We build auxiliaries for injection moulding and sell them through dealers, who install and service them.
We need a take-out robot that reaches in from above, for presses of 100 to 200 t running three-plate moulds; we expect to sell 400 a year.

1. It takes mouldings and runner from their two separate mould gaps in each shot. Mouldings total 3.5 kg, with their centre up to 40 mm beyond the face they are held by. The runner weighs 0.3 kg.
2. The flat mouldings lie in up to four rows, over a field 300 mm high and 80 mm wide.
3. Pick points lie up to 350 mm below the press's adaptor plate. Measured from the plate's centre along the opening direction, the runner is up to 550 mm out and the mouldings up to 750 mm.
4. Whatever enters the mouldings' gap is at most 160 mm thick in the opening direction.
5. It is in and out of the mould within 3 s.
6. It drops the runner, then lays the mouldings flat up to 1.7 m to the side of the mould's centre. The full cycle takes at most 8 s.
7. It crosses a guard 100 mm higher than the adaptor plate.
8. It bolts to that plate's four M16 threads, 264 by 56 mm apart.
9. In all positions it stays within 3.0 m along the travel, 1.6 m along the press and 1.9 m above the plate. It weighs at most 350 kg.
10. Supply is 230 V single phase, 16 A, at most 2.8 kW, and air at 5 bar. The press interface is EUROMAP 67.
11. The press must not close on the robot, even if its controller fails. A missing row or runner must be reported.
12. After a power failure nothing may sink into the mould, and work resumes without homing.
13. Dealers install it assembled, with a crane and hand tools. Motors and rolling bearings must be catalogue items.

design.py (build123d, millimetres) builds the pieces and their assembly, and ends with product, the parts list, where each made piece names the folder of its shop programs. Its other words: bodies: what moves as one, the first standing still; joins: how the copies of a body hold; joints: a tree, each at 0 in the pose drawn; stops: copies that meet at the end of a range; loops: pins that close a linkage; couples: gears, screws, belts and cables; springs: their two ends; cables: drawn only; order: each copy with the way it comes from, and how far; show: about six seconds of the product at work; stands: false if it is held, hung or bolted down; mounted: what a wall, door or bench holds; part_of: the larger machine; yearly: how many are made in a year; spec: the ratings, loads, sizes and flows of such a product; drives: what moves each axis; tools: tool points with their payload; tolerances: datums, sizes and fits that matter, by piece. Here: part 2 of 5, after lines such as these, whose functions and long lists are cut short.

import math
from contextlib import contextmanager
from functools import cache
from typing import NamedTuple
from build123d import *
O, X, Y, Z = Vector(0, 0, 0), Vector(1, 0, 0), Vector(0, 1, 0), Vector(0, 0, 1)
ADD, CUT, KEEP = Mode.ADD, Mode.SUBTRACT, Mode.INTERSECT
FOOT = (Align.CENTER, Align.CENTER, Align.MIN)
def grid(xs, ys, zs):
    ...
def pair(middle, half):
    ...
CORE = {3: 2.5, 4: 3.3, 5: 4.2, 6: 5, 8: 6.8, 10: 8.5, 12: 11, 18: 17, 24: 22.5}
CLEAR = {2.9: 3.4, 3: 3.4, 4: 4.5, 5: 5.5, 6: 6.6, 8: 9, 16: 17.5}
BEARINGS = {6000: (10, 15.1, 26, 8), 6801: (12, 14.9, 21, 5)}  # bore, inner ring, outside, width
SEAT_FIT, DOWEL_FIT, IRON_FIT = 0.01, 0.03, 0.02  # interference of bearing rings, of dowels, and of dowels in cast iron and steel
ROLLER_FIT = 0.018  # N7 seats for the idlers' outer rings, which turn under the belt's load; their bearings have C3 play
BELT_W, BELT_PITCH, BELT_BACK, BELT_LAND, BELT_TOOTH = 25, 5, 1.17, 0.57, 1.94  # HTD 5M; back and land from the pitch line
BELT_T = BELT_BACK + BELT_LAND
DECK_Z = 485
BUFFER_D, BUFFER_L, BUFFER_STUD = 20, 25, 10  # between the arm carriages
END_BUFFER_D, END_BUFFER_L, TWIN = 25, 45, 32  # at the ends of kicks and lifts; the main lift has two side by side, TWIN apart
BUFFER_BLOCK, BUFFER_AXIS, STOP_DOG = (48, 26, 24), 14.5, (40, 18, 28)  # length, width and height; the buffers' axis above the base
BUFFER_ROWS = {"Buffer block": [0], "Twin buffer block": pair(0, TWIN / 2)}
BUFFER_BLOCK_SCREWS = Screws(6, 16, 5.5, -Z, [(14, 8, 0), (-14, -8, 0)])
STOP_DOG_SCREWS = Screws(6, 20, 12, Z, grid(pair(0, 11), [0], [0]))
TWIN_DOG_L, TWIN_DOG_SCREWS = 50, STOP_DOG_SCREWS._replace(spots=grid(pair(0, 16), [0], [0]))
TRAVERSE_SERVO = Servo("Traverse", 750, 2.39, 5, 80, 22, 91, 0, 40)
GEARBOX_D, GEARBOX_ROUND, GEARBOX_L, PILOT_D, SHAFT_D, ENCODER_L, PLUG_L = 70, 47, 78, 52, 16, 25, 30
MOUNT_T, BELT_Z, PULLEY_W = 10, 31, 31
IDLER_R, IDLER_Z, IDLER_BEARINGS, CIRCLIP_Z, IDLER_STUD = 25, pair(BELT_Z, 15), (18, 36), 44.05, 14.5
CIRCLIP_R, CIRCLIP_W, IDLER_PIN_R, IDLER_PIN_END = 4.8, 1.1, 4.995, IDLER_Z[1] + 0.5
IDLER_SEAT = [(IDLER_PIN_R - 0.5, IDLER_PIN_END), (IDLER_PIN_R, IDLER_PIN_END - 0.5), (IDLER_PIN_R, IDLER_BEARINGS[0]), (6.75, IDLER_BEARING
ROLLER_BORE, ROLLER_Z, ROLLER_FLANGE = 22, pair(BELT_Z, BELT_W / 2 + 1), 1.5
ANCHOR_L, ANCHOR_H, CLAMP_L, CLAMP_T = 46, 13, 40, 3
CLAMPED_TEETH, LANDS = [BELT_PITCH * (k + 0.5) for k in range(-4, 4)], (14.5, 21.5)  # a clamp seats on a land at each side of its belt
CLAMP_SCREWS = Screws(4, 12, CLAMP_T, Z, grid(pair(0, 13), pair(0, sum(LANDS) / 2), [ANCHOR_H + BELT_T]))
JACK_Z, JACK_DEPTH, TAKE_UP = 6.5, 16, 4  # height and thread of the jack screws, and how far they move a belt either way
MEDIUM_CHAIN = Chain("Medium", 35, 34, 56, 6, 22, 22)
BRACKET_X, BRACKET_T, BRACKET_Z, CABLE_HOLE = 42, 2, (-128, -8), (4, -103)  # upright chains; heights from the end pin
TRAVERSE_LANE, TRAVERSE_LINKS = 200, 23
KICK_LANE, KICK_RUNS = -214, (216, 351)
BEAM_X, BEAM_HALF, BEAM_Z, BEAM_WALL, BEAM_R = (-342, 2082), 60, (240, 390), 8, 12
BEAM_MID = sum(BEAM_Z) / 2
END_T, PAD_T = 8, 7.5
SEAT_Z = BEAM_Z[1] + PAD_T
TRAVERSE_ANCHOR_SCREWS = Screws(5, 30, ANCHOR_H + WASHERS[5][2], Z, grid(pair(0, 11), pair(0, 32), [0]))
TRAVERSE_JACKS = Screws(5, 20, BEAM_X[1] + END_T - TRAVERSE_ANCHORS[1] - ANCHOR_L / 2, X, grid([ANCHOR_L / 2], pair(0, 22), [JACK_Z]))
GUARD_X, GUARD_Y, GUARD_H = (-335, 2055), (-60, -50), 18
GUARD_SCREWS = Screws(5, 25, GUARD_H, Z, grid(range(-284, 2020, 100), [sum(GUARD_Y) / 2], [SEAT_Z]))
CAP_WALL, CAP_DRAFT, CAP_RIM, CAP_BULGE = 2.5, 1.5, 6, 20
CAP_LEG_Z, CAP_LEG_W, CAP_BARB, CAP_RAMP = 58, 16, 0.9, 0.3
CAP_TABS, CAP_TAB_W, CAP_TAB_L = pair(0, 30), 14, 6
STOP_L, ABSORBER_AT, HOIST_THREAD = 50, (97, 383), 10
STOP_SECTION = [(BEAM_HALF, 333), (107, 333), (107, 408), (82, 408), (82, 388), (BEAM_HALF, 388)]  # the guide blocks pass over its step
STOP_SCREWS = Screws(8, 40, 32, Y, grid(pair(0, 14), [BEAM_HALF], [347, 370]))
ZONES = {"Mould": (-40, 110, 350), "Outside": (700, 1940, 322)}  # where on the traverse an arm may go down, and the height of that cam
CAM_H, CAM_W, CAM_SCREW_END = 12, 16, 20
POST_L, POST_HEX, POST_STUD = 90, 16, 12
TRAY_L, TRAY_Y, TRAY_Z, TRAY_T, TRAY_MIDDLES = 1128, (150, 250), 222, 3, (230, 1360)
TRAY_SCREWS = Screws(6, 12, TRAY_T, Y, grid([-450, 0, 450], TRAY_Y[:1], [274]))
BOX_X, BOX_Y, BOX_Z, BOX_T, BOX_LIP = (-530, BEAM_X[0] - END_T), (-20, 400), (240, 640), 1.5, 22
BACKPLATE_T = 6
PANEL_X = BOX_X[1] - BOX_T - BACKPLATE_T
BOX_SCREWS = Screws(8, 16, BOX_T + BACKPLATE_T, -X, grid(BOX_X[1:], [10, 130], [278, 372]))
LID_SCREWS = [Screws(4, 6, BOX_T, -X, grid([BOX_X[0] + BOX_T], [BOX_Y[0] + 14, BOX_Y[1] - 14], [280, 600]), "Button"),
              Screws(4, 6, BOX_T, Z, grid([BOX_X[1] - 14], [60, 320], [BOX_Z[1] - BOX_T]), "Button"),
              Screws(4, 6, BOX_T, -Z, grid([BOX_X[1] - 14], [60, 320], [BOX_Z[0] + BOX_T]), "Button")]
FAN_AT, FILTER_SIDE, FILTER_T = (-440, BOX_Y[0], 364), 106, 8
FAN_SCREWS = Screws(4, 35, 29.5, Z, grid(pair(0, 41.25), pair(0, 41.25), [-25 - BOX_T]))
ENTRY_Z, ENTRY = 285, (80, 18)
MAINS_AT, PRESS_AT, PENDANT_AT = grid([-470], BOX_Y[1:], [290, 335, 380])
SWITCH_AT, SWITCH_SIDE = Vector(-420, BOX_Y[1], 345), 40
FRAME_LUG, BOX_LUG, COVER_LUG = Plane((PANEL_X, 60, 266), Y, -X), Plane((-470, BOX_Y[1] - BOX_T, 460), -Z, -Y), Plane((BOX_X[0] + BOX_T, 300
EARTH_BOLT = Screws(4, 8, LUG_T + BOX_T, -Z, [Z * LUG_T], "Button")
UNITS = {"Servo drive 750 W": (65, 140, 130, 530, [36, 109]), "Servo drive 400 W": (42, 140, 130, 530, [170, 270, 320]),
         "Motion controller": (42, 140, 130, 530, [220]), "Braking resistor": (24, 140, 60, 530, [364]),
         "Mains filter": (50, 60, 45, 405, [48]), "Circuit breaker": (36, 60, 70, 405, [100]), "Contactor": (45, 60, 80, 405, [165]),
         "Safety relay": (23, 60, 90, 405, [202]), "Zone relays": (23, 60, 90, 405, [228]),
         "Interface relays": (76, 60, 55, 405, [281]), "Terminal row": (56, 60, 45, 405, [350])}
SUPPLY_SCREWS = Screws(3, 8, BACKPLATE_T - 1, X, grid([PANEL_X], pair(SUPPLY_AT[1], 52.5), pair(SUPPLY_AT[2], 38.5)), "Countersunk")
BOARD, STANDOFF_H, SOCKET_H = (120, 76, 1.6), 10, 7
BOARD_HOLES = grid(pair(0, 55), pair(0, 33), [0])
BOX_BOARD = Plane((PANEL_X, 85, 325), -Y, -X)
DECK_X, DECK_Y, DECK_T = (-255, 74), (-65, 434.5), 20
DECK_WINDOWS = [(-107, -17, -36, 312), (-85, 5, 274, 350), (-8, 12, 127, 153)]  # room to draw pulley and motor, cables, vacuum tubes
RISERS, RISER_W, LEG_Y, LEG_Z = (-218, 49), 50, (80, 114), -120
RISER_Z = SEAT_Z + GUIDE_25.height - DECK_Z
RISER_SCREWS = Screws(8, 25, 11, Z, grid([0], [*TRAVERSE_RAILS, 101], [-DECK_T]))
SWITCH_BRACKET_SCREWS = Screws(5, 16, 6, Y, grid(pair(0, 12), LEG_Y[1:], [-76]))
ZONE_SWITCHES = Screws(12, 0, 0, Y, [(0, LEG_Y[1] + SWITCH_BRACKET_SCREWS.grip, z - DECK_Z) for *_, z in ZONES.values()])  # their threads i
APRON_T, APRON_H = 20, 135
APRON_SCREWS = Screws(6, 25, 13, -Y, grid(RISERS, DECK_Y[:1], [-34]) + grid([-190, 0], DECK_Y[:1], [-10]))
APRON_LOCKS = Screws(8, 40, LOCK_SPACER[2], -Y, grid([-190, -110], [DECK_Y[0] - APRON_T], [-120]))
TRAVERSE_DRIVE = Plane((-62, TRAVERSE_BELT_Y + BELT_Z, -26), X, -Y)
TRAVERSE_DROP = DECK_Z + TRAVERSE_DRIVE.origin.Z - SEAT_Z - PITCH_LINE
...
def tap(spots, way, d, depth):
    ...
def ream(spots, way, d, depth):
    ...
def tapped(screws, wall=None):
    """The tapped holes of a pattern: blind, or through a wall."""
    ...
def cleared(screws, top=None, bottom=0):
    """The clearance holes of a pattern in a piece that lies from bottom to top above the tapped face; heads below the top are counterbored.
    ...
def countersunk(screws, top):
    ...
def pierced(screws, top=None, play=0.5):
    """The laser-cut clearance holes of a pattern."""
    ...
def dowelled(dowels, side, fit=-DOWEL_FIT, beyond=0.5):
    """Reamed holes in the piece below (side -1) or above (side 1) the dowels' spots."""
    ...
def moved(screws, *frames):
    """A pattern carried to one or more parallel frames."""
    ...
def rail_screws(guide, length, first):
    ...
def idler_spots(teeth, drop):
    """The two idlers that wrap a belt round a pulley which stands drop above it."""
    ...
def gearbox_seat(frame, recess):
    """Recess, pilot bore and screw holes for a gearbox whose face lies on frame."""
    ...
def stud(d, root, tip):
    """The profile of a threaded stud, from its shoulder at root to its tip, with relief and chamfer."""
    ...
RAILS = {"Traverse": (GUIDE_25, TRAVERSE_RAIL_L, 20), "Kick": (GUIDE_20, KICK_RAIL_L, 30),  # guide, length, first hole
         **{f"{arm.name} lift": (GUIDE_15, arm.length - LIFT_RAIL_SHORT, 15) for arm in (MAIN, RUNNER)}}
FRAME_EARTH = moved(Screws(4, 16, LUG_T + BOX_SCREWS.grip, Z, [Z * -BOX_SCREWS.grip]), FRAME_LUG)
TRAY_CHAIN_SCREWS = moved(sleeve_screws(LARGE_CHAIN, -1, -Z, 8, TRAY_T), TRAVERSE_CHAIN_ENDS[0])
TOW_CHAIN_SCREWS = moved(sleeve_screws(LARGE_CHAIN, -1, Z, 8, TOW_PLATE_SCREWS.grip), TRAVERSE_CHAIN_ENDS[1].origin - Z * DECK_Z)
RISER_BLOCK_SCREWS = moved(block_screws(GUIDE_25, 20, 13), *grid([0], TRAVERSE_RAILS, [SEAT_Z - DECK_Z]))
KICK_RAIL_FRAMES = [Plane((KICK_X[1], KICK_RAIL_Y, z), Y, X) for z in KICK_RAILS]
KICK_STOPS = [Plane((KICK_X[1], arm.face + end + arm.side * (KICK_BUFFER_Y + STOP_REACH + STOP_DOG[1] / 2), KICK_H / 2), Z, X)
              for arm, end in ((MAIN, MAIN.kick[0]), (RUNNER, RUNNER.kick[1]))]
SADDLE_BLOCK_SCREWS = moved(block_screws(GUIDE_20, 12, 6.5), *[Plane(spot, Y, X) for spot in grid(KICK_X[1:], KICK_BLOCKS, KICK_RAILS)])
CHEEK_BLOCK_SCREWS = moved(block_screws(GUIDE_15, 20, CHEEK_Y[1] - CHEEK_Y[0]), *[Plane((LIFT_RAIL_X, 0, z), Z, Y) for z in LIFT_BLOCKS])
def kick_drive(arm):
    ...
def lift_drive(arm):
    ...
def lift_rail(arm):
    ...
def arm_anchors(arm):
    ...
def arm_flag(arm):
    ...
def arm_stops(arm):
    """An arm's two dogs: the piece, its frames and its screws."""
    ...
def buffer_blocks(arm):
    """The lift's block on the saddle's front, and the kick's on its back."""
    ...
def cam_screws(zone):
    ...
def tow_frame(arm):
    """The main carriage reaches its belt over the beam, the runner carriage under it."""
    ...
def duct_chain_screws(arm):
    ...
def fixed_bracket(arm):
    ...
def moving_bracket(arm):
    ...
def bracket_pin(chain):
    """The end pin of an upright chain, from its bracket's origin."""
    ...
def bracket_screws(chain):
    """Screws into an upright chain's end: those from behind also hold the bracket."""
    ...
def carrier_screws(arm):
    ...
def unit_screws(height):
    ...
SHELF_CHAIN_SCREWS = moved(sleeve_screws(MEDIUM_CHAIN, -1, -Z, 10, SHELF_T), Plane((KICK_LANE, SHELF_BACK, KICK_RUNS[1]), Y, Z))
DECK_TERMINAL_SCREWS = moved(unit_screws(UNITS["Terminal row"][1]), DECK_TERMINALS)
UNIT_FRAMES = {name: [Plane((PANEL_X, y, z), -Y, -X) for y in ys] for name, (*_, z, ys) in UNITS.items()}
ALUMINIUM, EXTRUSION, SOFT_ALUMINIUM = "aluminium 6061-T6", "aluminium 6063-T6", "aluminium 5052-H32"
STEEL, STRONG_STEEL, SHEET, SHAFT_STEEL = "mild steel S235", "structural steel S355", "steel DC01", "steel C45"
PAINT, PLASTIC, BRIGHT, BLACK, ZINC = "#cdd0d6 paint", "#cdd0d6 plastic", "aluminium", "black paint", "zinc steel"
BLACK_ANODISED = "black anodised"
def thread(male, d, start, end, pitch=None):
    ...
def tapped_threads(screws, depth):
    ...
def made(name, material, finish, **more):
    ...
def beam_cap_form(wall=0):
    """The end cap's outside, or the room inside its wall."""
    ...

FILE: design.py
@made("Beam end cap", "ABS", PLASTIC)
def make_beam_end_cap():
    """Two barbed legs snap through the end plate; a short ramp under each barb takes up the plate's tolerance. Two stiff tabs take a push from above or below."""
    x, root, barb, tip, half = BEAM_X[1] + END_T, CAP_BULGE - 1.5, -END_T - CAP_RAMP, -END_T - 4, CAP_LEG_W / 2
    leg = [(root, CAP_BARB + 0.3), (0, CAP_BARB + 0.1), (0, 0), (-END_T, 0), (barb, CAP_RAMP), (barb, CAP_BARB), (tip, -0.4), (tip, -1.2), (root, -1.5)]
    with BuildPart() as cap:
        for side in (-1, 1):
            prism("y", -CAP_LEG_W, CAP_LEG_W, [(x + u, BEAM_MID + side * (CAP_LEG_Z + v)) for u, v in leg])
        prism("z", *BEAM_Z, [(x + tip, 0.2 - half), (x + root, -0.2 - half), (x + root, half + 0.2), (x + tip, half - 0.2)], KEEP)
        add(beam_cap_form() - beam_cap_form(CAP_WALL))
        for y in CAP_TABS:
            loft([outline(plane("x", x + h), inset(rectangle(*pair(y, 0.8), *pair(BEAM_MID, CAP_TAB_W / 2)), -h / 100)) for h in (-CAP_TAB_L, CAP_BULGE - 5)], ruled=True)
        prism("z", BEAM_Z[0], BEAM_Z[0] + 2 * CAP_WALL, [(x + u, CAP_TABS[1] + v) for u, v in ((0, -6), (2, -5), (2, 5), (0, 6))], CUT)  # pry notch
    return cap.part


@made("Rail guard", STEEL, "#7c7f84 paint")
def make_rail_guard():
    with BuildPart() as guard:
        block(*GUARD_X, *GUARD_Y, SEAT_Z, SEAT_Z + GUARD_H)
        cleared(GUARD_SCREWS)
    return guard.part


@made("Traverse stop", ALUMINIUM, BLACK_ANODISED)
def make_traverse_stop():
    """Meets a shock absorber; the thread in its top takes a hoist ring."""
    _, _, (back, top), (step, _), *_ = STOP_SECTION
    with BuildPart() as stop:
        prism("x", *pair(0, STOP_L / 2), STOP_SECTION)
        cleared(STOP_SCREWS, back - BEAM_HALF)
        tap([(0, (step + back) / 2, top)], -Z, HOIST_THREAD, 18)
    return stop.part


def belt_anchor(span, screws, jacks):
    """A grooved seat for a belt's end; it slides on its slots when the jack screws pull."""
    with BuildPart() as anchor:
        prism("z", 0, ANCHOR_H, rectangle(-ANCHOR_L / 2, ANCHOR_L / 2, *span, 2))
        for side in (-1, 1):
            prism("z", 0, ANCHOR_H + BELT_T, rectangle(*pair(0, CLAMP_L / 2), side * LANDS[0], side * LANDS[1], 2))
        slot(grid(CLAMPED_TEETH, [0], [ANCHOR_H]), -Z, Y, BELT_W + 3.4, 3.4, 2.1)
        slot(screws.spots, Z, X, 5.8 + 2 * TAKE_UP, 5.8, ANCHOR_H)
        tapped(CLAMP_SCREWS)
        for spot in jacks:
            tap([spot], X * -math.copysign(1, spot[0]), 5, JACK_DEPTH)
    return anchor.part


@made("Traverse belt anchor", ALUMINIUM, BLACK_ANODISED)
def make_traverse_belt_anchor():
    return belt_anchor(pair(0, 46), TRAVERSE_ANCHOR_SCREWS, TRAVERSE_JACKS.spots)


@made("Arm belt anchor", ALUMINIUM, BRIGHT)
def make_arm_belt_anchor():
    with BuildPart() as anchor:
        add(belt_anchor((-LANDS[1], ARM_HALF - LIFT_BELT_X), ARM_ANCHOR_SCREWS, grid(pair(0, ANCHOR_L / 2), [0], [JACK_Z])))
        dowelled(ANCHOR_DOWEL, 1, fit=0.03, beyond=1)
    return anchor.part


@made("Belt clamp", STEEL, "blackened steel")
def make_belt_clamp():
    with BuildPart() as clamp:
        prism("z", ANCHOR_H + BELT_T, ANCHOR_H + BELT_T + CLAMP_T, rectangle(*pair(0, CLAMP_L / 2), *pair(0, LANDS[1]), 2))
        cleared(CLAMP_SCREWS)
    return clamp.part


def zone_cam(zone):
    """A steel bar for a zone switch, so high that the beam lies outside the switch's field"""
    start, end, z = ZONES[zone]
    with BuildPart() as cam:
        block(RISERS[1] + start, RISERS[1] + end, BEAM_HALF, BEAM_HALF + CAM_H, *pair(z, CAM_W / 2))
        countersunk(cam_screws(zone), CAM_H)
    return cam.part


@made("Mould zone cam", STEEL, ZINC)
def make_mould_zone_cam():
    return zone_cam("Mould")


@made("Outside zone cam", STEEL, ZINC)
def make_outside_zone_cam():
    return zone_cam("Outside")


@made("Switch flag", STEEL, ZINC)
def make_switch_flag():
    with BuildPart() as flag:
        prism("z", 0, FLAG[2], rectangle(*pair(0, FLAG[0] / 2), *pair(0, FLAG[1] / 2), 2))
        countersunk(FLAG_SCREWS, FLAG[2])
    return flag.part


@made("Tray post", "free-cutting steel 11SMnPb30", ZINC, threads=[thread(True, 8, O, Z * -POST_STUD)])
def make_tray_post():
    with BuildPart() as post:
        hexagon(POST_HEX, 0, POST_L)
        turned([(0, 0), *stud(8, 0, -POST_STUD)])
        tap([Z * POST_L], -Z, 6, 14)
    return post.part


@made("Chain tray", STEEL, "#3c403e paint")
def make_chain_tray():
    with BuildPart() as tray:
        strip("x", -TRAY_L / 2, TRAY_L / 2, [(TRAY_Y[0], 288), (TRAY_Y[0], TRAY_Z, TRAY_T), (TRAY_Y[1], TRAY_Z, TRAY_T), (TRAY_Y[1], 256)], TRAY_T)
        pierced(TRAY_SCREWS, play=1)
        pierced(moved(TRAY_CHAIN_SCREWS, X * -TRAY_MIDDLES[1]))
    return tray.part


# ---------------------------------------------------------------- control box
@made("Control box", SHEET, PAINT)
def make_control_box():
    (front, back), (left, right), (low, high) = (BOX_X[0] + BOX_T, BOX_X[1]), BOX_Y, (BOX_Z[0] + BOX_T, BOX_Z[1] - BOX_T)
    with BuildPart() as box:
        strip("z", low, high, [(front, left + BOX_LIP), (front, left, BOX_T), (back, left, BOX_T), (back, right, BOX_T),
                               (front, right, BOX_T), (front, right - BOX_LIP)], BOX_T)
        for z in (low, high):
            block(back - 5, back, left + 22, right - 22, z - 5, z + 5, CUT)  # reliefs beside the lips
            block(front, front + 10, left, right, z - 2, z + 2, CUT)  # clears the cover's bends
        strip("y", left + 24, right - 24, [(back - BOX_LIP, low), (back, low, BOX_T), (back, high, BOX_T), (back - BOX_LIP, high)], BOX_T)
        for screws in LID_SCREWS:
            boss(screws.spots, -screws.way, 5.4, BOX_T, CUT)  # for M4 clinch nuts
        pierced(BOX_SCREWS)
        pierced(FRAME_EARTH, play=1)
        pierced(moved(EARTH_BOLT, BOX_LUG), play=0)
        boss([SWITCH_AT], -Y, 22.5, BOX_T, CUT)
        slot([(back, TRAVERSE_LANE, ENTRY_Z)], -X, Y, *ENTRY, BOX_T)
        boss([FAN_AT], Y, 88, BOX_T, CUT)
        pierced(moved(FAN_SCREWS, Plane(FAN_AT, X, -Y)), play=0)
        boss([MAINS_AT, PRESS_AT], -Y, 20.2, BOX_T, CUT)
        boss([PENDANT_AT], -Y, 16.2, BOX_T, CUT)
        slot(grid([FAN_AT[0]], [right], range(480, 601, 12)), -Y, X, 100, 5, BOX_T)  # air outlet
    return box.part


@made("Control box cover", SHEET, PAINT)
def make_control_box_cover():
    with BuildPart() as cover:
        strip("y", *BOX_Y, [(BOX_X[1], BOX_Z[1]), (BOX_X[0], BOX_Z[1], BOX_T), (BOX_X[0], BOX_Z[0], BOX_T), (BOX_X[1], BOX_Z[0])], BOX_T)
        for screws in LID_SCREWS:
            pierced(screws)
        pierced(moved(EARTH_BOLT, COVER_LUG), play=0)
    return cover.part


@made("Backplate", SOFT_ALUMINIUM, BRIGHT)
def make_backplate():
    with BuildPart() as plate:
        prism("x", PANEL_X, PANEL_X + BACKPLATE_T, rectangle(BOX_Y[0] + 14, BOX_Y[1] - 14, BOX_Z[0] + 12, BOX_Z[1] - 12, 5))
        slot([(PANEL_X, TRAVERSE_LANE, ENTRY_Z)], X, Y, ENTRY[0] + 10, ENTRY[1] + 10, BACKPLATE_T)
        pierced(BOX_SCREWS, play=0)
        for name, frames in UNIT_FRAMES.items():
            tapped(moved(unit_screws(UNITS[name][1]), *frames), BACKPLATE_T)
        tap([BOX_BOARD.from_local_coords(spot) for spot in BOARD_HOLES], X, 3, BACKPLATE_T + 1)
        countersunk(SUPPLY_SCREWS, BACKPLATE_T)
        hole([FRAME_LUG.origin], X, 5, BACKPLATE_T + 0.5)
    return plate.part


@made("IO board", "FR4", "green")
def make_io_board():
    with BuildPart() as board:
        prism("z", 0, BOARD[2], rectangle(*pair(0, BOARD[0] / 2), *pair(0, BOARD[1] / 2)))
        boss(BOARD_HOLES, Z, 3.2, BOARD[2], CUT)
    return board.part


# ---------------------------------------------------------------- traverse carriage
ABSORBER_AXIS = Vector(0, ABSORBER_AT[0], ABSORBER_AT[1] - DECK_Z)


@made("Riser", ALUMINIUM, BRIGHT, threads=[thread(False, 24, *pair(ABSORBER_AXIS, X * RISER_W / 2))])
def make_riser():
    """Stands on two guide blocks; its leg carries a shock absorber."""
    with BuildPart() as riser:
        prism("x", *pair(0, RISER_W / 2), [(DECK_Y[0], RISER_Z), (LEG_Y[0] + 8, RISER_Z, 8), (LEG_Y[0], LEG_Z + 30, 8), (LEG_Y[0], LEG_Z, 3),
                                           (LEG_Y[1], LEG_Z, 3), (LEG_Y[1], -DECK_T), (DECK_Y[0], -DECK_T)])
        cleared(RISER_BLOCK_SCREWS, -DECK_T - RISER_Z)
        for screws in (RISER_SCREWS, SWITCH_BRACKET_SCREWS, APRON_SCREWS._replace(spots=[(0, *APRON_SCREWS.spots[0][1:])])):
            tapped(screws)
        tap([ABSORBER_AXIS + X * RISER_W / 2], -X, 24, RISER_W + 3)
    return riser.part


@made("Zone switch bracket", STEEL, ZINC, threads=tapped_threads(ZONE_SWITCHES, SWITCH_BRACKET_SCREWS.grip))
def make_zone_switch_bracket():
    thick, top, low = SWITCH_BRACKET_SCREWS.grip, SWITCH_BRACKET_SCREWS.spots[0][2] + 9, ZONE_SWITCHES.spots[1][2] - 14
    with BuildPart() as bracket:
        prism("y", LEG_Y[1], LEG_Y[1] + thick, rectangle(*pair(0, 21), low, top, 4))
        pierced(SWITCH_BRACKET_SCREWS)
        tapped(ZONE_SWITCHES, thick)
    return bracket.part


@made("Carriage plate", ALUMINIUM, BRIGHT)
def make_carriage_plate():
    with BuildPart() as plate:
        block(*DECK_X, *DECK_Y, -DECK_T, 0)
        for window in DECK_WINDOWS:
            prism("z", -DECK_T, 0, rectangle(*window, 7), CUT)
        for screws in (moved(RISER_SCREWS, *[X * x for x in RISERS]), HANGER_SCREWS, KICK_SCREWS):
            cleared(screws, DECK_T)
        dowelled(KICK_DOWELS, -1, beyond=2.5)
        for screws in (APRON_SCREWS._replace(spots=APRON_SCREWS.spots[2:]), PULLEY_GUARD_SCREWS, *HOUSING_SCREWS, TOW_PLATE_SCREWS,
                       moved(EJECTOR_SCREWS, *[Y * y for y in EJECTORS]), moved(VALVE_SCREWS, VALVES_AT), DECK_TERMINAL_SCREWS):
            tapped(screws)
        tap([DECK_BOARD.from_local_coords(spot) for spot in BOARD_HOLES], -Z, 3, 8)
    return plate.part


@made("Apron", ALUMINIUM, "#5a574e paint")
def make_apron():
    with BuildPart() as apron:
        prism("y", DECK_Y[0] - APRON_T, DECK_Y[0], rectangle(*DECK_X, -APRON_H, 0, 2))
        cleared(APRON_SCREWS, APRON_T)
        tapped(APRON_LOCKS, APRON_T)
    return apron.part


@made("Traverse drive hanger", ALUMINIUM, BRIGHT)
def make_traverse_drive_hanger():
    (left, right), (near, far), low, top = pair(TRAVERSE_DRIVE.origin.X, 68), pair(TRAVERSE_DRIVE.origin.X, 38), -63.5, 12
    with BuildPart() as hanger:
        prism("y", HANGER_Y, HANGER_Y + HANGER_T, [(left, low, 8), (right, low, 8), (right, -DECK_T), (far, -DECK_T, 6.5),
                                                   (far, top, 18), (near, top, 18), (near, -DECK_T, 6.5), (left, -DECK_T)])
        gearbox_seat(TRAVERSE_DRIVE, HANGER_T - MOUNT_T)
        tap([TRAVERSE_DRIVE.from_local_coords(spot) + Y * HANGER_T for spot in idler_spots(TRAVERSE_SERVO.teeth, TRAVERSE_DROP)], -Y, 10, HANGER_T + 3)
        tap(HANGER_SCREWS.spots, -Z, HANGER_SCREWS.d, HANGER_SCREWS.length - HANGER_SCREWS.grip + 2)
    return hanger.part


@made("Idler pin", "alloy steel 42CrMo4", "blackened steel", threads=[thread(True, 10, Z * MOUNT_T, Z * (MOUNT_T - IDLER_STUD))])
def make_idler_pin():
    with BuildPart() as pin:
        turned([(0, IDLER_PIN_END), *IDLER_SEAT, *stud(10, MOUNT_T, MOUNT_T - IDLER_STUD)])
        hexagon(POST_HEX, MOUNT_T, IDLER_Z[0] - 1)
        turned(rectangle(CIRCLIP_R, IDLER_PIN_R + 1, CIRCLIP_Z, CIRCLIP_Z + CIRCLIP_W), CUT)
    return pin.part


def roller_seat(k, faces=ROLLER_Z):
    """The profile of the lower (0) or the upper (1) bearing seat, from the roller's face."""
    _, _, d, width = BEARINGS[6000]
    r, face, floor = (d - ROLLER_FIT) / 2, faces[k], IDLER_BEARINGS[k] + width * (1 - k)
    return [(r + 0.4, face), (r, face + math.copysign(0.4, floor - face)), (r, floor), (ROLLER_BORE / 2, floor)]


@made("Idler roller", ALUMINIUM, BRIGHT)
def make_idler_roller():
    """Runs on the belt's back; the pulley's flanges guide the belt."""
    low, high = ROLLER_Z
    with BuildPart() as roller:
        turned([(IDLER_R, low), (IDLER_R, high), *roller_seat(1), *roller_seat(0)[::-1]])
    return roller.part


@made("Pulley guard", STRONG_STEEL, PAINT)
def make_pulley_guard():
    with BuildPart() as guard:
        strip("y", -22, HOUSING_Y[0] - 3, [(KICK_X[1] + 2, 17), (-25, 17, 2), (-12, 0, 2), (10, 0)], PULLEY_GUARD_SCREWS.grip)
        pierced(PULLEY_GUARD_SCREWS)
    return guard.part


@made("Chain tow plate", STEEL, BLACK)
def make_chain_tow_plate():
    with BuildPart() as plate:
        prism("z", 0, TOW_PLATE_SCREWS.grip, rectangle(30, 98, *pair(TRAVERSE_LANE, 30), 4))
        pierced(TOW_PLATE_SCREWS)
        pierced(TOW_CHAIN_SCREWS)
    return plate.part


def housing_gable(bottom):
    front, back = HOUSING_Y
    return [(front, bottom), (back, bottom), (back, HOUSING_EAVE, 2 * HOUSING_T), (HOUSING_KNEE, HOUSING_H, HOUSING_ROLL + HOUSING_T), (front, HOUSING_H)]


@made("Housing front", SHEET, PAINT)
def make_housing_front():
    (left, right), (front, back) = HOUSING_X, HOUSING_Y
    with BuildPart() as wall:
        strip("z", 0, HOUSING_H, [(left + HOUSING_T, front), (right, front, HOUSING_R), (right, back)], HOUSING_T)
        prism("x", left, right, housing_gable(0), KEEP)
        prism("y", front, front + HOUSING_T, [(left, -5), (-16, -5), (-16, 18, 4), (KICK_X[0] + 5, 18, 4), (KICK_X[0] + 5, 196, 4), (left, 196)], CUT)
        prism("x", right - HOUSING_T, right, rectangle(*HOUSING_NOTCH), CUT)
    return wall.part


@made("Housing side", SHEET, PAINT)
def make_housing_side():
    with BuildPart() as wall:
        prism("x", HOUSING_X[0], HOUSING_X[0] + HOUSING_T, housing_gable(HOUSING_SKIRT))
        pierced(HOUSING_SCREWS[1], play=1)
    return wall.part


@made("Housing roof", SHEET, PAINT)
def make_housing_roof():
    left, right, front, back = HOUSING_X[0] + HOUSING_T, HOUSING_X[1] - HOUSING_T, HOUSING_Y[0] + HOUSING_T, HOUSING_Y[1]
    with BuildPart() as roof:
        strip("x", left, right, [(back, HOUSING_SKIRT), (back, HOUSING_EAVE, HOUSING_T), (HOUSING_KNEE, HOUSING_H, HOUSING_ROLL), (front, HOUSING_H)], HOUSING_T)
        prism("z", HOUSING_SKIRT, HOUSING_H + 1, [(left, front), (right, front, HOUSING_R), (right, back + 1), (left, back + 1)], KEEP)
        pierced(HOUSING_SCREWS[0], play=1)
    return roof.part


# ---------------------------------------------------------------- kick beam
def kick_section(stock=0):
    """The extrusion's outline and its cells, with stock on the rails' seats and ledges."""
    (back, face), ((lower, edge), (upper, _)) = KICK_X, KICK_SEATS
    seat, ledge = face + stock, face + KICK_LEDGE
    grooves = [c for low, high in KICK_GROOVES for c in ((face, low, 0.5), (face - 4, low, 0.5), (face - 4, high, 0.5), (face, high, 0.5))]
    shell = [(back, 0, 3), (face, 0, 3), (face, lower - 4, 0.5), (ledge, lower - 4, 0.5), (ledge, lower + stock), (seat, lower + stock),
             *[(seat, edge), (face, edge + stock)] * bool(stock), *grooves[:-1],
             (ledge, KICK_GROOVES[-1][1], 0.5), (ledge, upper + stock), (seat, upper + stock), (seat, KICK_H), (back, KICK_H, 3)]
    return shell, [rectangle(back + KICK_WALL, face - KICK_WALL, *cell, 3) for cell in KICK_CELLS]


@made("Kick beam", EXTRUSION, BRIGHT)
def make_kick_beam():
    shell, cells = kick_section()
    with BuildPart() as beam:
        prism("y", *KICK_Y, shell)
        for cell in cells:
            prism("y", *KICK_Y, cell, CUT)
        for screws in (KICK_SCREWS, NAME_PLATE_SCREWS, TIP_SCREWS):
            tapped(screws)
        for screws in (moved(rail_screws(*RAILS["Kick"]), *KICK_RAIL_FRAMES), moved(STOP_DOG_SCREWS, *KICK_STOPS), KICK_PLATE_SCREWS,
                       moved(TENSIONER_SCREWS, *grid(KICK_X[:1], [KICK_IDLER_Y], [MAIN.loop, RUNNER.loop]))):
            tapped(screws, KICK_WALL)
        tap(DUCT_SCREWS.at(-POST_L), X, 8, KICK_WALL + 3)
        tap([KICK_HOIST], -Z, HOIST_THREAD, KICK_H - KICK_CELLS[-1][1] + 3)
        for arm in (MAIN, RUNNER):
            lock = moved(moved(TOW_LOCK, tow_frame(arm)), Y * arm.face)
            hole(lock.at(-TOW_T - TOW_GAP), -lock.way, CLEAR[lock.d], KICK_CELLS[0][0] + 1)
        dowelled(KICK_DOWELS, 1, beyond=1)
    return beam.part


def stop_dog(long, screws, overhang=0):
    _, wide, high = STOP_DOG
    with BuildPart() as dog:
        prism("z", 0, high, rectangle(*pair(0, long / 2), -wide / 2, wide / 2 + overhang, 1))
        cleared(screws, high)
    return dog.part


@made("Stop dog", ALUMINIUM, BRIGHT)
def make_stop_dog():
    return stop_dog(STOP_DOG[0], STOP_DOG_SCREWS)


@made("Twin stop dog", ALUMINIUM, BRIGHT)
def make_twin_stop_dog():
    return stop_dog(TWIN_DOG_L, TWIN_DOG_SCREWS, TWIN)


def buffer_block(rows):
    """Carries a buffer at either end of each row; on a lift, the arm-up switch passes through it"""
    long, wide, high = BUFFER_BLOCK
    with BuildPart() as holder:
        prism("z", 0, high, rectangle(*pair(0, long / 2), *pair(0, rows[-1] + wide / 2), 2))
        hole([(0, rows[-1], high)], -Z, 13, high + 0.5)
        tapped(BUFFER_BLOCK_SCREWS)
        for end in (-1, 1):
            tap(grid([end * long / 2], rows, [BUFFER_AXIS]), X * -end, 6, BUFFER_STUD + 1.5)
    return holder.part


@made("Buffer block", ALUMINIUM, BRIGHT)
def make_buffer_block():
    return buffer_block(BUFFER_ROWS["Buffer block"])


@made("Twin buffer block", ALUMINIUM, BRIGHT)
def make_twin_buffer_block():
    return buffer_block(BUFFER_ROWS["Twin buffer block"])


@made("Name plate", SOFT_ALUMINIUM, "#858b93 paint")
def make_name_plate():
    with BuildPart() as plate:
        prism("x", KICK_X[1], KICK_X[1] + NAME_PLATE_SCREWS.grip, rectangle(*NAME_PLATE_Y, *NAME_PLATE_Z, 2))
        pierced(NAME_PLATE_SCREWS)
    return plate.part


@made("Tip plate", STRONG_STEEL, PAINT)
def make_tip_plate():
    with BuildPart() as plate:
        prism("y", KICK_Y[0] - TIP_T, KICK_Y[0], TIP_OUTLINE)
        pierced(TIP_SCREWS)
        pierced(TIP_CAP_SCREWS, play=0.2)
        pierced(moved(TENSIONER_JACK, *grid(KICK_X[:1], [KICK_IDLER_Y], [MAIN.loop, RUNNER.loop])))
    return plate.part


def tip_cap_form(wall=0):
    """The tip cap's outside, or the room inside its wall."""
    lean, corners = math.tan(math.radians(CAP_DRAFT)), [(x, z, r - wall) for x, z, r in TIP_OUTLINE]
    with BuildPart() as form:
        loft([outline(plane("y", KICK_Y[0] - TIP_T - h), inset(corners, wall + h * lean)) for h in (0, TIP_CAP_H - wall)], ruled=True)
        fillet(form.faces().sort_by(Axis.Y)[0].edges(), 4 - wall)
    return form.part


@made("Tip cap", "ABS", PLASTIC)
def make_tip_cap():
    with BuildPart() as cap:
        add(tip_cap_form())
        add(tip_cap_form(CAP_WALL), mode=CUT)
        with Locations(*[Plane(spot, z_dir=-Y) for spot in TIP_CAP_SCREWS.spots]):
            Cone(2.9, 3.1, TIP_CAP_H - CAP_WALL, align=FOOT)  # screw bosses
            Cone(1.15, 1.05, TIP_CAP_H - CAP_WALL, align=FOOT, mode=CUT)
    return cap.part

@made("Kick motor plate", ALUMINIUM, BRIGHT)
def make_kick_motor_plate():
    with BuildPart() as plate:
        prism("x", KICK_X[0] - KICK_PLATE_T, KICK_X[0], rectangle(40, KICK_MOTOR_Y + 40, 5, KICK_H - 5, 8))
        for arm in (MAIN, RUNNER):
            gearbox_seat(kick_drive(arm), KICK_PLATE_T - MOUNT_T)
        boss([(KICK_X[0], *VACUUM_WAY)], -X, 24, KICK_PLATE_T, CUT)
        hole(KICK_PLATE_SCREWS.spots, -X, CLEAR[8], KICK_PLATE_T + 0.5)
    return plate.part


@made("Belt tensioner", ALUMINIUM, BRIGHT)
def make_belt_tensioner():
    with BuildPart() as slide:
        prism("x", -KICK_PLATE_T, 0, rectangle(*pair(0, TENSIONER_L / 2), *pair(0, TENSIONER_H / 2), 2))
        slot(TENSIONER_SCREWS.spots, -X, Y, CLEAR[6] + 2 * TAKE_UP, CLEAR[6], KICK_PLATE_T)
        tap([X * -KICK_PLATE_T], X, 10, KICK_PLATE_T + 3)
        tap(TENSIONER_JACK.spots, Y, TENSIONER_JACK.d, JACK_DEPTH)
    return slide.part


@made("Kick duct", STRONG_STEEL, PAINT)
def make_kick_duct():
    """Covers both kick belts and carries their chains."""
    with BuildPart() as duct:
        strip("y", *DUCT_Y, [(DUCT_X[1], DUCT_Z[1]), (DUCT_X[0], DUCT_Z[1], 2.5), (DUCT_X[0], DUCT_Z[0])], DUCT_T)
        prism("z", DUCT_Z[1] - DUCT_T, DUCT_Z[1], rectangle(-245, DUCT_X[1] + 10, -520, -340, 6), CUT)  # open, so that the duct comes off the lines
        pierced(DUCT_SCREWS, play=1)
        pierced(TRUNKING_SCREWS)
        for arm in (MAIN, RUNNER):
            pierced(duct_chain_screws(arm))
    return duct.part


# ---------------------------------------------------------------- arm carriages; the main one is the runner's mirror image
def handed(corners, side):
    return [(side * y, *rest) for y, *rest in corners]


def saddle(arm):
    """The plate on the four kick blocks. The runner's has a tab for its tow arm."""
    (inner, outer), (low, high), (step, shoulder), side = SADDLE_Y, SADDLE_Z, SADDLE_STEP, arm.side
    (near, far), under = pair(TOW_Y, TOW_W / 2), -TOW_GAP - TOW_T
    tab = [(near, low, 8), (near, under, 3), (far, under, 3), (far, low, 8)] * (arm is RUNNER)
    with BuildPart() as plate:
        prism("x", *SADDLE_X, handed([(inner, low, 3), *tab, (outer, low, 3), (outer, high, 3), (step, high, 3), (step, shoulder, 8), (inner, shoulder, 3)], side))
        boss([(SADDLE_X[0], side * LIFT_AT[1], LIFT_AT[2])], X, GEARBOX_D + 2, SADDLE_T, CUT)
        for screws in (SADDLE_BLOCK_SCREWS.hand(side), CHEEK_SCREWS.hand(side), moved(TOW_SCREWS, tow_frame(arm)),
                       *[moved(BUFFER_BLOCK_SCREWS, frame) for frame in buffer_blocks(arm)]):
            cleared(screws, SADDLE_T)
        for screws in (LIFT_PLATE_SCREWS, moved(SHELF_SCREWS, Y * (arm.kick_tow - SHELF_BACK))):
            tapped(screws.hand(side), SADDLE_T)
        dowelled(CHEEK_DOWELS.hand(side), -1)
        tapped(COVER_SCREWS[0].hand(side))
        tap([(SADDLE_X[0], side * ARM_SWITCH[0], ARM_SWITCH[1])], X, 12, SADDLE_T + 2)
        tap([(sum(SADDLE_X) / 2, side * inner, SADDLE_BUFFER_Z)], Y * side, 6, BUFFER_STUD + 2)
    return plate.part


@made("Main saddle", ALUMINIUM, BRIGHT, threads=[thread(False, 12, *grid(SADDLE_X, [MAIN.side * ARM_SWITCH[0]], ARM_SWITCH[1:]))])
def make_main_saddle():
    return saddle(MAIN)


@made("Runner saddle", ALUMINIUM, BRIGHT, threads=[thread(False, 12, *grid(SADDLE_X, [RUNNER.side * ARM_SWITCH[0]], ARM_SWITCH[1:]))])
def make_runner_saddle():
    return saddle(RUNNER)


@made("Guide cheek", ALUMINIUM, BRIGHT)
def make_guide_cheek():
    """Stands on the saddle and carries the two blocks in which the arm's rail runs."""
    (low, high), (step, shoulder) = CHEEK_Z, CHEEK_STEP
    with BuildPart() as cheek:
        prism("y", *CHEEK_Y, [(SADDLE_X[1], low), (CHEEK_X, low, 3), (CHEEK_X, high, 3), (step, high, 3), (step, shoulder - 6, 6.5), (SADDLE_X[1], shoulder - 6)])
        cleared(CHEEK_BLOCK_SCREWS)
        tapped(CHEEK_SCREWS)
        tapped(COVER_SCREWS[1])
        dowelled(CHEEK_DOWELS, 1, fit=0.03, beyond=1)
    return cheek.part


@made("Lift drive plate", ALUMINIUM, BRIGHT)
def make_lift_drive_plate():
    frame, thick = lift_drive(RUNNER), LIFT_PLATE_T
    with BuildPart() as plate:
        prism("x", SADDLE_X[1], SADDLE_X[1] + thick, rectangle(SADDLE_STEP[0], 125, *pair(LIFT_AT[2], SADDLE_Z[1] - LIFT_AT[2]), 3))
        gearbox_seat(frame, thick - MOUNT_T)
        tap([frame.from_local_coords(spot) - X * thick for spot in idler_spots(RUNNER.servo.teeth, LIFT_DROP)], X, 10, thick + 3)
        cleared(LIFT_PLATE_SCREWS, thick)
    return plate.part


@made("Tow arm", ALUMINIUM, BRIGHT)
def make_tow_arm():
    with BuildPart() as tow:
        block(TOWER_X[0], SADDLE_X[0], *pair(0, TOW_W / 2), -TOW_T, 0)
        tapped(TOW_SCREWS)
        tapped(TOWER_SCREWS, TOW_T)
        tapped(TOW_LOCK, TOW_T)
    return tow.part


@made("Belt block", ALUMINIUM, BRIGHT)
def make_belt_block():
    (step, heel), tip = TOWER_X, KICK_BELT_X - LANDS[1]
    with BuildPart() as spacer:
        prism("z", 0, BELT_BLOCK_H, [(tip, -GRIP_L / 2, 2), (step, -TOW_W / 2), (heel, -TOW_W / 2, 2), (heel, TOW_W / 2, 2), (step, TOW_W / 2), (tip, GRIP_L / 2, 2)])
        block(tip, step, *pair(0, TOW_W), 0, TOWER_H, CUT)
        cleared(TOWER_SCREWS, BELT_BLOCK_H)
        tapped(GRIP_SCREWS)
    return spacer.part


@made("Belt grip", ALUMINIUM, BRIGHT)
def make_belt_grip():
    face = BELT_BLOCK_H + BELT_T
    with BuildPart() as grip:
        prism("z", BELT_BLOCK_H, face + GRIP_T, rectangle(*pair(KICK_BELT_X, LANDS[1]), *pair(0, GRIP_L / 2), 2))
        block(*pair(KICK_BELT_X, LANDS[0]), *pair(0, GRIP_L), BELT_BLOCK_H, face, CUT)
        slot(grid([KICK_BELT_X], CLAMPED_TEETH[1:-1], [face]), Z, X, BELT_W + 3.4, 3.4, 2.1)
        hole(GRIP_SCREWS.spots, Z, CLEAR[GRIP_SCREWS.d], GRIP_SCREWS.grip + 0.5)
    return grip.part


@made("Chain shelf", STRONG_STEEL, PAINT)
def make_chain_shelf():
    top = KICK_RUNS[1] - (MEDIUM_CHAIN.height + 1) / 2
    with BuildPart() as shelf:
        strip("y", *pair(0, SHELF_W / 2), [(SADDLE_X[0], 281), (SADDLE_X[0], top, 10), (KICK_LANE - 28, top)], SHELF_T)
        pierced(SHELF_SCREWS)
        pierced(SHELF_CHAIN_SCREWS)
    return shelf.part


def carriage_cover(arm, notch=None):
    side, (low, top), out, end = arm.side, arm.cover, CHEEK_X + COVER_T, SADDLE_Y[1] + COVER_T
    fold = end - COVER_T - COVER_R - 6  # the lid's fold ends short of the corner
    with BuildPart() as cover:
        strip("z", low, top, [(SADDLE_X[0], side * end), (out, side * end, COVER_R), (out, side * COVER_EDGE)], -side * COVER_T)
        block(CHEEK_X, out, side * (LID_EDGE - 2), side * (fold + 2), top - 5, top, CUT)
        strip("y", side * LID_EDGE, side * fold, [(out, top - 10), (out, top, COVER_T), (SADDLE_X[0], top)], COVER_T)
        block(SADDLE_X[0], out - 12, side * fold, side * (SADDLE_Y[1] - 0.5), top - COVER_T, top)
        if notch:
            prism("x", CHEEK_X, out, rectangle(0, side * notch[0], *notch[1:], 3), CUT)
        for screws in COVER_SCREWS:
            pierced(screws.hand(side))
        pierced(moved(bracket_screws(arm.chain)[0], fixed_bracket(arm)))
        boss([fixed_bracket(arm) + (0, *CABLE_HOLE)], -X, arm.chain.hole, 5, CUT)
    return cover.part


@made("Main cover", SHEET, PAINT)
def make_main_cover():
    return carriage_cover(MAIN)


@made("Runner cover", SHEET, PAINT)
def make_runner_cover():
    return carriage_cover(RUNNER, COVER_NOTCH)


def chain_bracket(chain):
    """A channel round the end of an upright chain, cut away where the lines turn out."""
    web, edge, wide, (low, top) = -(chain.height + 1) / 2 - BRACKET_T, chain.height / 2 + 14, 2 * bracket_pin(chain).X, BRACKET_Z
    with BuildPart() as bracket:
        strip("z", low, top, [(0, edge), (0, web, BRACKET_T), (wide, web, BRACKET_T), (wide, edge)], BRACKET_T)
        prism("x", wide - BRACKET_T, wide, [(web + 10, low), (edge, low), (edge, low + 52)], CUT)
        for screws in bracket_screws(chain):
            pierced(screws)
        boss([(0, *CABLE_HOLE)], X, chain.hole, BRACKET_T, CUT)
    return bracket.part


@made("Main chain bracket", SHEET, BLACK)
def make_main_chain_bracket():
    return chain_bracket(MAIN.chain)


@made("Runner chain bracket", SHEET, BLACK)
def make_runner_chain_bracket():
    return chain_bracket(RUNNER.chain)


def bracket_shim(chain):
    """Sets the fixed bracket off the cover, in line with the moving one"""
    with BuildPart() as shim:
        prism("x", CHEEK_X + COVER_T - BRACKET_X, 0, rectangle(-chain.height / 2 + 2, chain.height / 2 + 10, *BRACKET_Z, 3))
        pierced(bracket_screws(chain)[0])
        boss([(0, *CABLE_HOLE)], -X, chain.hole, 5, CUT)
    return shim.part


@made("Main bracket shim", SHEET, BLACK)
def make_main_bracket_shim():
    return bracket_shim(MAIN.chain)


@made("Runner bracket shim", SHEET, BLACK)
def make_runner_bracket_shim():
    return bracket_shim(RUNNER.chain)


def chain_carrier(arm, edge, way=0):
    """The pad on the arm's side that carries the moving chain bracket."""
    thick, start = BRACKET_X - ARM_HALF, min(0, -arm.side * ARM_D) - moving_bracket(arm).Y
    with BuildPart() as carrier:
        prism("x", -thick, 0, rectangle(start, edge, *BRACKET_Z, 2))
        cleared(carrier_screws(arm), thick)
        cleared(bracket_screws(arm.chain)[0], thick + BRACKET_T, BRACKET_T)
        if way:
            boss([(0, *CABLE_HOLE)], -X, way, thick, CUT)
    return carrier.part


@made("Main chain carrier", ALUMINIUM, BLACK_ANODISED)
def make_main_chain_carrier():
    return chain_carrier(MAIN, 20, MAIN.chain.hole)


@made("Runner chain carrier", ALUMINIUM, BLACK_ANODISED)
def make_runner_chain_carrier():
    return chain_carrier(RUNNER, 5.5)


# ---------------------------------------------------------------- arms
def arm_section(arm):
    half, back, front = ARM_CELL
    return rectangle(-ARM_HALF, ARM_HALF, -arm.side * ARM_D, 0, 2.5), [rectangle(-half, half, arm.side * back, arm.side * front, 1)]


def arm_profile(arm):
    shell, (cell,) = arm_section(arm)
    _, dogs, dog_screws = arm_stops(arm)
    with BuildPart() as profile:
        prism("z", 0, arm.length, shell)
        prism("z", 0, arm.length, cell, CUT)
        for screws in (moved(rail_screws(*RAILS[f"{arm.name} lift"]), lift_rail(arm)), moved(ARM_ANCHOR_SCREWS, *arm_anchors(arm)),
                       moved(FLAG_SCREWS, arm_flag(arm)), moved(dog_screws, *dogs), moved(carrier_screws(arm), moving_bracket(arm))):
            tapped(screws, -ARM_CELL[2])
        dowelled(moved(ANCHOR_DOWEL, arm_anchors(arm)[0]), -1, beyond=3)
        tapped(moved(ARM_END_SCREWS.hand(arm.side), Z * arm.length))
    return profile.part


MAIN_ARM_WAYS = [((0, ARM_D, sum(TUBES_IN) / 2), -Y, TUBES_IN[1] - TUBES_IN[0], 24, 5),
                 ((ARM_HALF, -CELL_MID, sum(TUBES_OUT) / 2), -X, TUBES_OUT[1] - TUBES_OUT[0], 18, 10)]


@made("Main arm", EXTRUSION, BRIGHT)
def make_main_arm():
    with BuildPart() as profile:
        add(arm_profile(MAIN))
        for spot, way, length, width, depth in MAIN_ARM_WAYS:
            slot([spot], way, Z, length, width, depth)
        cleared(SPIGOT_SCREWS)
        tapped(SLOT_COVER_SCREWS)
    return profile.part


@made("Slot cover", SOFT_ALUMINIUM, BRIGHT)
def make_slot_cover():
    """Shuts the top of the lower slot once the tubes are drawn through."""
    with BuildPart() as cover:
        prism("x", ARM_HALF, ARM_HALF + SLOT_COVER_SCREWS.grip, rectangle(1, ARM_D - 1, TUBES_OUT[1] - 26, TUBES_OUT[1] + 2, 2))
        pierced(SLOT_COVER_SCREWS, play=0)
    return cover.part


@made("Runner arm", EXTRUSION, BRIGHT)
def make_runner_arm():
    with BuildPart() as profile:
        add(arm_profile(RUNNER))
        hole([(ARM_HALF, CELL_MID, RUNNER_WAY)], -X, 12, 10)
        tapped(ARM_END_SCREWS._replace(way=-Z))
    return profile.part


@made("Arm top cap", SOFT_ALUMINIUM, BRIGHT)
def make_arm_top_cap():
    with BuildPart() as cap:
        prism("z", 0, ARM_CAP_T, [(-ARM_HALF, -ARM_D, 2.5), (ARM_HALF, -ARM_D, 2.5), (ARM_HALF, 0, 2.5), (LIFT_BELT_X + 10, 0, 3),
                                  (LIFT_BELT_X + 10, 14, 4), (-ARM_HALF, 14, 4)])
        cleared(ARM_END_SCREWS)
        hole([(LIFT_BELT_X, JACK_Z, ARM_CAP_T)], -Z, CLEAR[5], ARM_CAP_T + 0.5)
    return cap.part


# ---------------------------------------------------------------- wrist and tool
@made("Wrist adaptor", ALUMINIUM, BRIGHT)
def make_wrist_adaptor():
    with BuildPart() as adaptor:
        prism("z", -ADAPTOR_T, 0, rectangle(-ARM_HALF, ARM_HALF, 0, WRIST_BACK, 2.5))
        prism("z", 0, 34, rectangle(-10, 10, 0.4 - ARM_CELL[2], -ARM_CELL[1], 2))  # spigot
        cleared(CYLINDER_SCREWS, -WRIST_TOP, CYLINDER_L)
        tapped(SPIGOT_SCREWS, 18)
    return adaptor.part


@made("Wrist housing", ALUMINIUM, BRIGHT)
def make_wrist_housing():
    front, low, (_, _, seat, wide) = PIVOT.Y - WRIST_R, PIVOT.Z - WRIST_R, BEARINGS[6801]
    with BuildPart() as housing:
        prism("x", -WRIST_HALF, WRIST_HALF, [(front, low, WRIST_R), (WRIST_BACK, low, 4), (WRIST_BACK, WRIST_TOP), (front, WRIST_TOP, 8)])
        prism("y", front, PINION_ROOM_Y, rectangle(*PINION_ROOM), CUT)
        ream([(0, CYLINDER_Y, WRIST_TOP)], -Z, RACK_D, WRIST_TOP - low + 1)
        hole([PIVOT + X * WRIST_HALF], -X, 19, CYLINDER_SIDE + 0.5)
        for side in (-1, 1):
            mouth = [PIVOT + X * side * WRIST_HALF]
            hole(mouth, X * -side, seat - 0.5, wide, "flat")
            hole(mouth, X * -side, seat - SEAT_FIT, wide, "bore")
            hole(mouth, X * -side, seat + 0.8, 0.8, "sink")
            ports = grid([side * WRIST_HALF], [VACUUM_Y], VACUUM_PORTS)  # four vacuum passages
            hole(ports, X * -side, CORE[5], WRIST_HALF + 1)
            hole(ports, X * -side, 5, 6, "tap")
        tap([WRIST_STOP], Y, 6, 2 * STOP_SCREW_L + 2)
        hole([WRIST_DAMPER], Y, CORE[12], DAMPER_L, "flat")  # the damper seats on this floor
        hole([WRIST_DAMPER], Y, 12, DAMPER_THREAD + 1, "tap")
        for spot, deep in ((WRIST_STOP, 2 * STOP_SCREW_L), (WRIST_DAMPER, DAMPER_L)):  # both are turned from the back
            hole([(spot.X, WRIST_BACK, spot.Z)], -Y, CLEAR[6], WRIST_BACK - front - deep + 0.5)
        tapped(CYLINDER_SCREWS)
    return housing.part


@made("Wrist rack", SHAFT_STEEL, "steel", threads=[thread(True, 8, O, Z * RACK_STUD)])
def make_wrist_rack():
    r, line, lean = RACK_R, RACK_LINE, math.tan(math.radians(20))
    half = math.pi * MODULE / 4
    with BuildPart() as rack:
        turned([(0, -RACK_L), (r - 0.8, -RACK_L), (r, 0.8 - RACK_L), (r, -0.5), (r - 0.5, 0), *stud(8, 0, RACK_STUD)])
        block(-r, r, -r - 1, line - MODULE, -RACK_L, -RACK_FLAT, CUT)
        for z in RACK_GAPS:
            prism("x", -r, r, [(line + y, z + way * (half - y * lean)) for way, y in ((-1, -2 * MODULE), (-1, 1.25 * MODULE), (1, 1.25 * MODULE), (1, -2 * MODULE))], CUT)
    return rack.part


@made("Wrist pinion", SHAFT_STEEL, "steel")
def make_wrist_pinion():
    pitch, pressure = MODULE * TEETH / 2, math.radians(20)
    base, root, tip = pitch * math.cos(pressure), pitch - 1.25 * MODULE, pitch + MODULE

    def flank(r, side):
        roll = math.acos(min(1, base / r))
        angle = (math.pi * MODULE / 2 - BACKLASH) / (2 * pitch) + math.tan(pressure) - pressure - math.tan(roll) + roll
        return r * math.cos(angle), side * r * math.sin(angle)

    with BuildSketch() as tooth:
        with BuildLine():
            for side in (-1, 1):
                Spline(*[flank(base + (tip - base) * k / 5, side) for k in range(6)])
            Polyline(flank(base, -1), flank(root - 1, -1), flank(root - 1, 1), flank(base, 1))
            ThreePointArc(flank(tip, -1), (tip, 0), flank(tip, 1))
        make_face()
    with BuildPart() as pinion:
        with BuildSketch():
            Circle(root)
            with PolarLocations(0, TEETH):
                add(tooth.sketch)
        extrude(amount=GEAR_W / 2, both=True)
        boss([O], Z, HUB_D, HUB_END)
        ream([Z * HUB_END], -Z, WRIST_EYE, HUB_END + GEAR_W / 2 + 1)
        hole([(0, -HUB_D / 2, PIN_X[1])], Y, 4, HUB_D + 1)
    return pinion.part


@made("Wrist shaft", SHAFT_STEEL, "steel")
def make_wrist_shaft():
    """Its head stops on the fork, and a bar through the head turns the pins' holes into line."""
    r, end, head, top = WRIST_SHAFT_R, FORK[1], SHAFT_HEAD[0] / 2, FORK[1] + SHAFT_HEAD[1]
    with BuildPart() as shaft:
        turned([(0, -end), (r - 0.6, -end), (r, 0.6 - end), (r, end), (head, end), (head, top - 0.6), (head - 0.6, top), (0, top)])
        turned(rectangle(r - 0.3, r, end - 2, end), CUT)  # grinding relief
        hole(grid([0], [-head], [*PIN_X, (end + top) / 2]), Y, 4, 2 * head + 1)
    return shaft.part


@made("Wrist spacer", "brass C360", "brass")
def make_wrist_spacer():
    with BuildPart() as spacer:
        turned(rectangle(WRIST_SHAFT_D / 2 + 0.1, 7.4, 0, FORK[0] - WRIST_HALF))
    return spacer.part


@made("Flip bracket", ALUMINIUM, BRIGHT)
def make_flip_bracket():
    (face, back), (low, top), (inner, outer) = FORK_WEB, FORK_Z, FORK
    with BuildPart() as fork:
        prism("x", -outer, outer, [(face, low), (back, low), (back, -FORK_R, 11), (FORK_R, -FORK_R, 8), (FORK_R, FORK_R, 8), (back, FORK_R, 11), (back, top), (face, top)])
        block(-inner, inner, back, FORK_R, low, top, CUT)
        ream([X * outer], -X, WRIST_EYE, 2 * outer + 1)
        hole(grid(PIN_X[::2], [0], [-FORK_R]), Z, 4, 2 * FORK_R + 0.5)
        tapped(TOOL_SCREWS, back - face)
    return fork.part


def holder_frames():
    return [Plane((0, TOOL_FACE, TOOL_MID + z), X * side, -Y) for z, side in CUP_ROWS]


@made("Tool plate", SOFT_ALUMINIUM, "#3d3a36 paint")
def make_tool_plate():
    with BuildPart() as plate:
        prism("y", TOOL_FACE, FORK_WEB[0], rectangle(-TOOL_HALF, TOOL_HALF, *pair(TOOL_MID, TOOL_H / 2), 3))
        pierced(TOOL_SCREWS, play=0)
        tapped(moved(HOLDER_SCREWS, *holder_frames()), TOOL_T)
    return plate.part


@made("Cup holder", ALUMINIUM, BRIGHT)
def make_cup_holder():
    """A fluted nest for the mouldings, and a ledge with three cups on one vacuum gallery."""
    with BuildPart() as holder:
        prism("z", 0, NEST[1], rectangle(-TOOL_HALF, TOOL_HALF, -LEDGE[0], NEST[0], 3))
        block(-TOOL_HALF, TOOL_HALF, -LEDGE[0], LEDGE[0], LEDGE[1], NEST[1], CUT)
        for x in pair(0, 16):
            block(*pair(x, 3.5), LEDGE[0], NEST[0], LEDGE[1], NEST[1], CUT)
        for side in (-1, 1):
            hole([(side * TOOL_HALF, 0, GALLERY_Z)], X * -side, CORE[5], TOOL_HALF + 1)
            hole([(side * TOOL_HALF, 0, GALLERY_Z)], X * -side, 5, 6, "tap")
        tap(grid(CUPS, [0], [LEDGE[1]]), -Z, 5, 6)
        cleared(HOLDER_SCREWS, NEST[1])
    return holder.part


# ---------------------------------------------------------------- runner gripper
@made("Gripper foot plate", STRONG_STEEL, ZINC)
def make_gripper_foot_plate():
    with BuildPart() as plate:
        prism("z", -ARM_CAP_T, 0, arm_section(RUNNER)[0])
        boss([Y * CELL_MID], -Z, 10.5, ARM_CAP_T, CUT)
        boss([LEAD_AT + Y * CELL_MID], -Z, LEAD_HOLE, ARM_CAP_T, CUT)
        cleared(ARM_END_SCREWS._replace(way=-Z))
    return plate.part


@made("Gripper stem", ALUMINIUM, BLACK_ANODISED, threads=[thread(True, 18, Z * -STEM_L, Z * PISTON_TOP), thread(True, 10, O, Z * STEM_STUD)])
def make_gripper_stem():
    """Closes the gripper's cylinder and leads the air into it: down the middle, out through the seats of two needle valves, and down behind them."""
    with BuildPart() as stem:
        hexagon(STEM_HEX, -STEM_L, 0)
        turned([*stud(10, 0, STEM_STUD)[::-1], *stud(18, -STEM_L, PISTON_TOP)])
        tap([Z * STEM_STUD], -Z, 5, 6)
        hole([Z * STEM_STUD], -Z, 3, STEM_STUD - STEM_PORT + 2)
        hole([Z * PISTON_TOP], Z, 14, 1, "flat")  # lets the air at the seated piston
        for side in (-1, 1):
            port = [(0, side * STEM_HEX / 2, STEM_PORT)]
            tap(port, Y * -side, 5, 5)
            hole(port, Y * -side, 2, STEM_HEX / 2)
            hole([(0, side * 5.4, PISTON_TOP)], Z, 3, STEM_PORT - PISTON_TOP)
    return stem.part


@made("Gripper body", ALUMINIUM, BLACK_ANODISED, threads=[thread(False, 18, Z * GRIPPER_TOP, Z * (GRIPPER_TOP - 12))])
def make_gripper_body():
    (half_x, half_y), low, top = GRIPPER_HALF, GRIPPER_TOP - GRIPPER_L, [Z * GRIPPER_TOP]
    mouth = GRIPPER_TOP - PLUG_CORE
    throat = mouth - LEAD_IN / math.tan(math.radians(LEAD_IN_ANGLE))
    with BuildPart() as body:
        block(-half_x, half_x, -half_y, half_y, low, GRIPPER_TOP)
        prism("x", -half_x, half_x, rectangle(*pair(0, JAW_HALF + 0.15), low - 15, SLOT_TOP, 5.5), CUT)
        hole(top, -Z, BORE - 0.5, BORE_DEPTH, "flat")
        hole(top, -Z, BORE, BORE_DEPTH, "bore")
        hole(top, -Z, CORE[18], PLUG_CORE, "flat")
        hole(top, -Z, 18, PLUG_THREAD, "tap")
        turned([(0, mouth), (BORE / 2 + LEAD_IN, mouth), (BORE / 2, throat), (0, throat)], CUT)
        hole([Z * (GRIPPER_TOP - BORE_DEPTH)], -Z, PISTON_ROD - 0.2, 15)
        hole([Z * (GRIPPER_TOP - BORE_DEPTH)], -Z, PISTON_ROD, 14, "ream")
        ream(grid(pair(0, JAW_PIVOT[0]), [half_y], [JAW_PIVOT[1]]), -Y, 2.98, 2 * half_y + 1)
        hole([(0, half_y, DRIVE_PIN_Z)], -Y, 4, 2 * half_y + 1)  # the drive pin is pressed in and out through here
        hole([(0, half_y, GRIPPER_TOP - BORE_DEPTH + 3)], -Y, 2, half_y - BORE / 2 + 1)  # vents the spring's room
        tapped(SENSOR_SCREWS)
    return body.part


@made("Gripper piston", "stainless steel 303", "stainless steel")
def make_gripper_piston():
    with BuildPart() as piston:
        turned([(0, PISTON_END), *PISTON_PROFILE, (PISTON_R, PISTON_TOP), (0, PISTON_TOP)])
        turned(rectangle(RING_R, PISTON_R, *pair(RING_Z, RING_W / 2)), CUT)
        for side in (-1, 1):
            block(-ROD_R, ROD_R, side * TONGUE, side * 5, PISTON_END, TONGUE_TOP, CUT)
        hole([(0, TONGUE, DRIVE_PIN_Z)], -Y, 2.8, 5)
        hole([(0, TONGUE, DRIVE_PIN_Z)], -Y, 2.98, 4, "ream")
    return piston.part


JAW_SLOT = [Vector(-JAW_PIVOT[0], 0, DRIVE_PIN_Z - GRIP_STROKE - JAW_PIVOT[1]),
            Vector(-JAW_PIVOT[0], 0, DRIVE_PIN_Z - JAW_PIVOT[1]).rotate(Axis.Y, JAW_OPEN)]  # the drive pin in a shut and in an open jaw


def plain_jaw():
    """Origin on its pivot. The lever passes beside the piston's tongue; the finger has the full width."""
    shut, opened = JAW_SLOT
    with BuildPart() as jaw:
        prism("y", -JAW_HALF, JAW_HALF, [(-JAW_REACH, -JAW_L), (2, -JAW_L, 2), (4.5, -10, 10), (4.5, 39, 4), (-3, 39, 4), (-14, 19, 4), (-4.5, 5, 4),
                                         (-4.5, JAW_PAD + 4 - JAW_L, 4), (-JAW_REACH, JAW_PAD - JAW_L)])
        block(-20, 10, -JAW_HALF, TONGUE + 0.1, 5, 40, CUT)
        slot([(shut + opened) / 2], Y, (opened - shut).normalized(), (opened - shut).length + 3.6, 3.1, JAW_HALF)
    return jaw.part
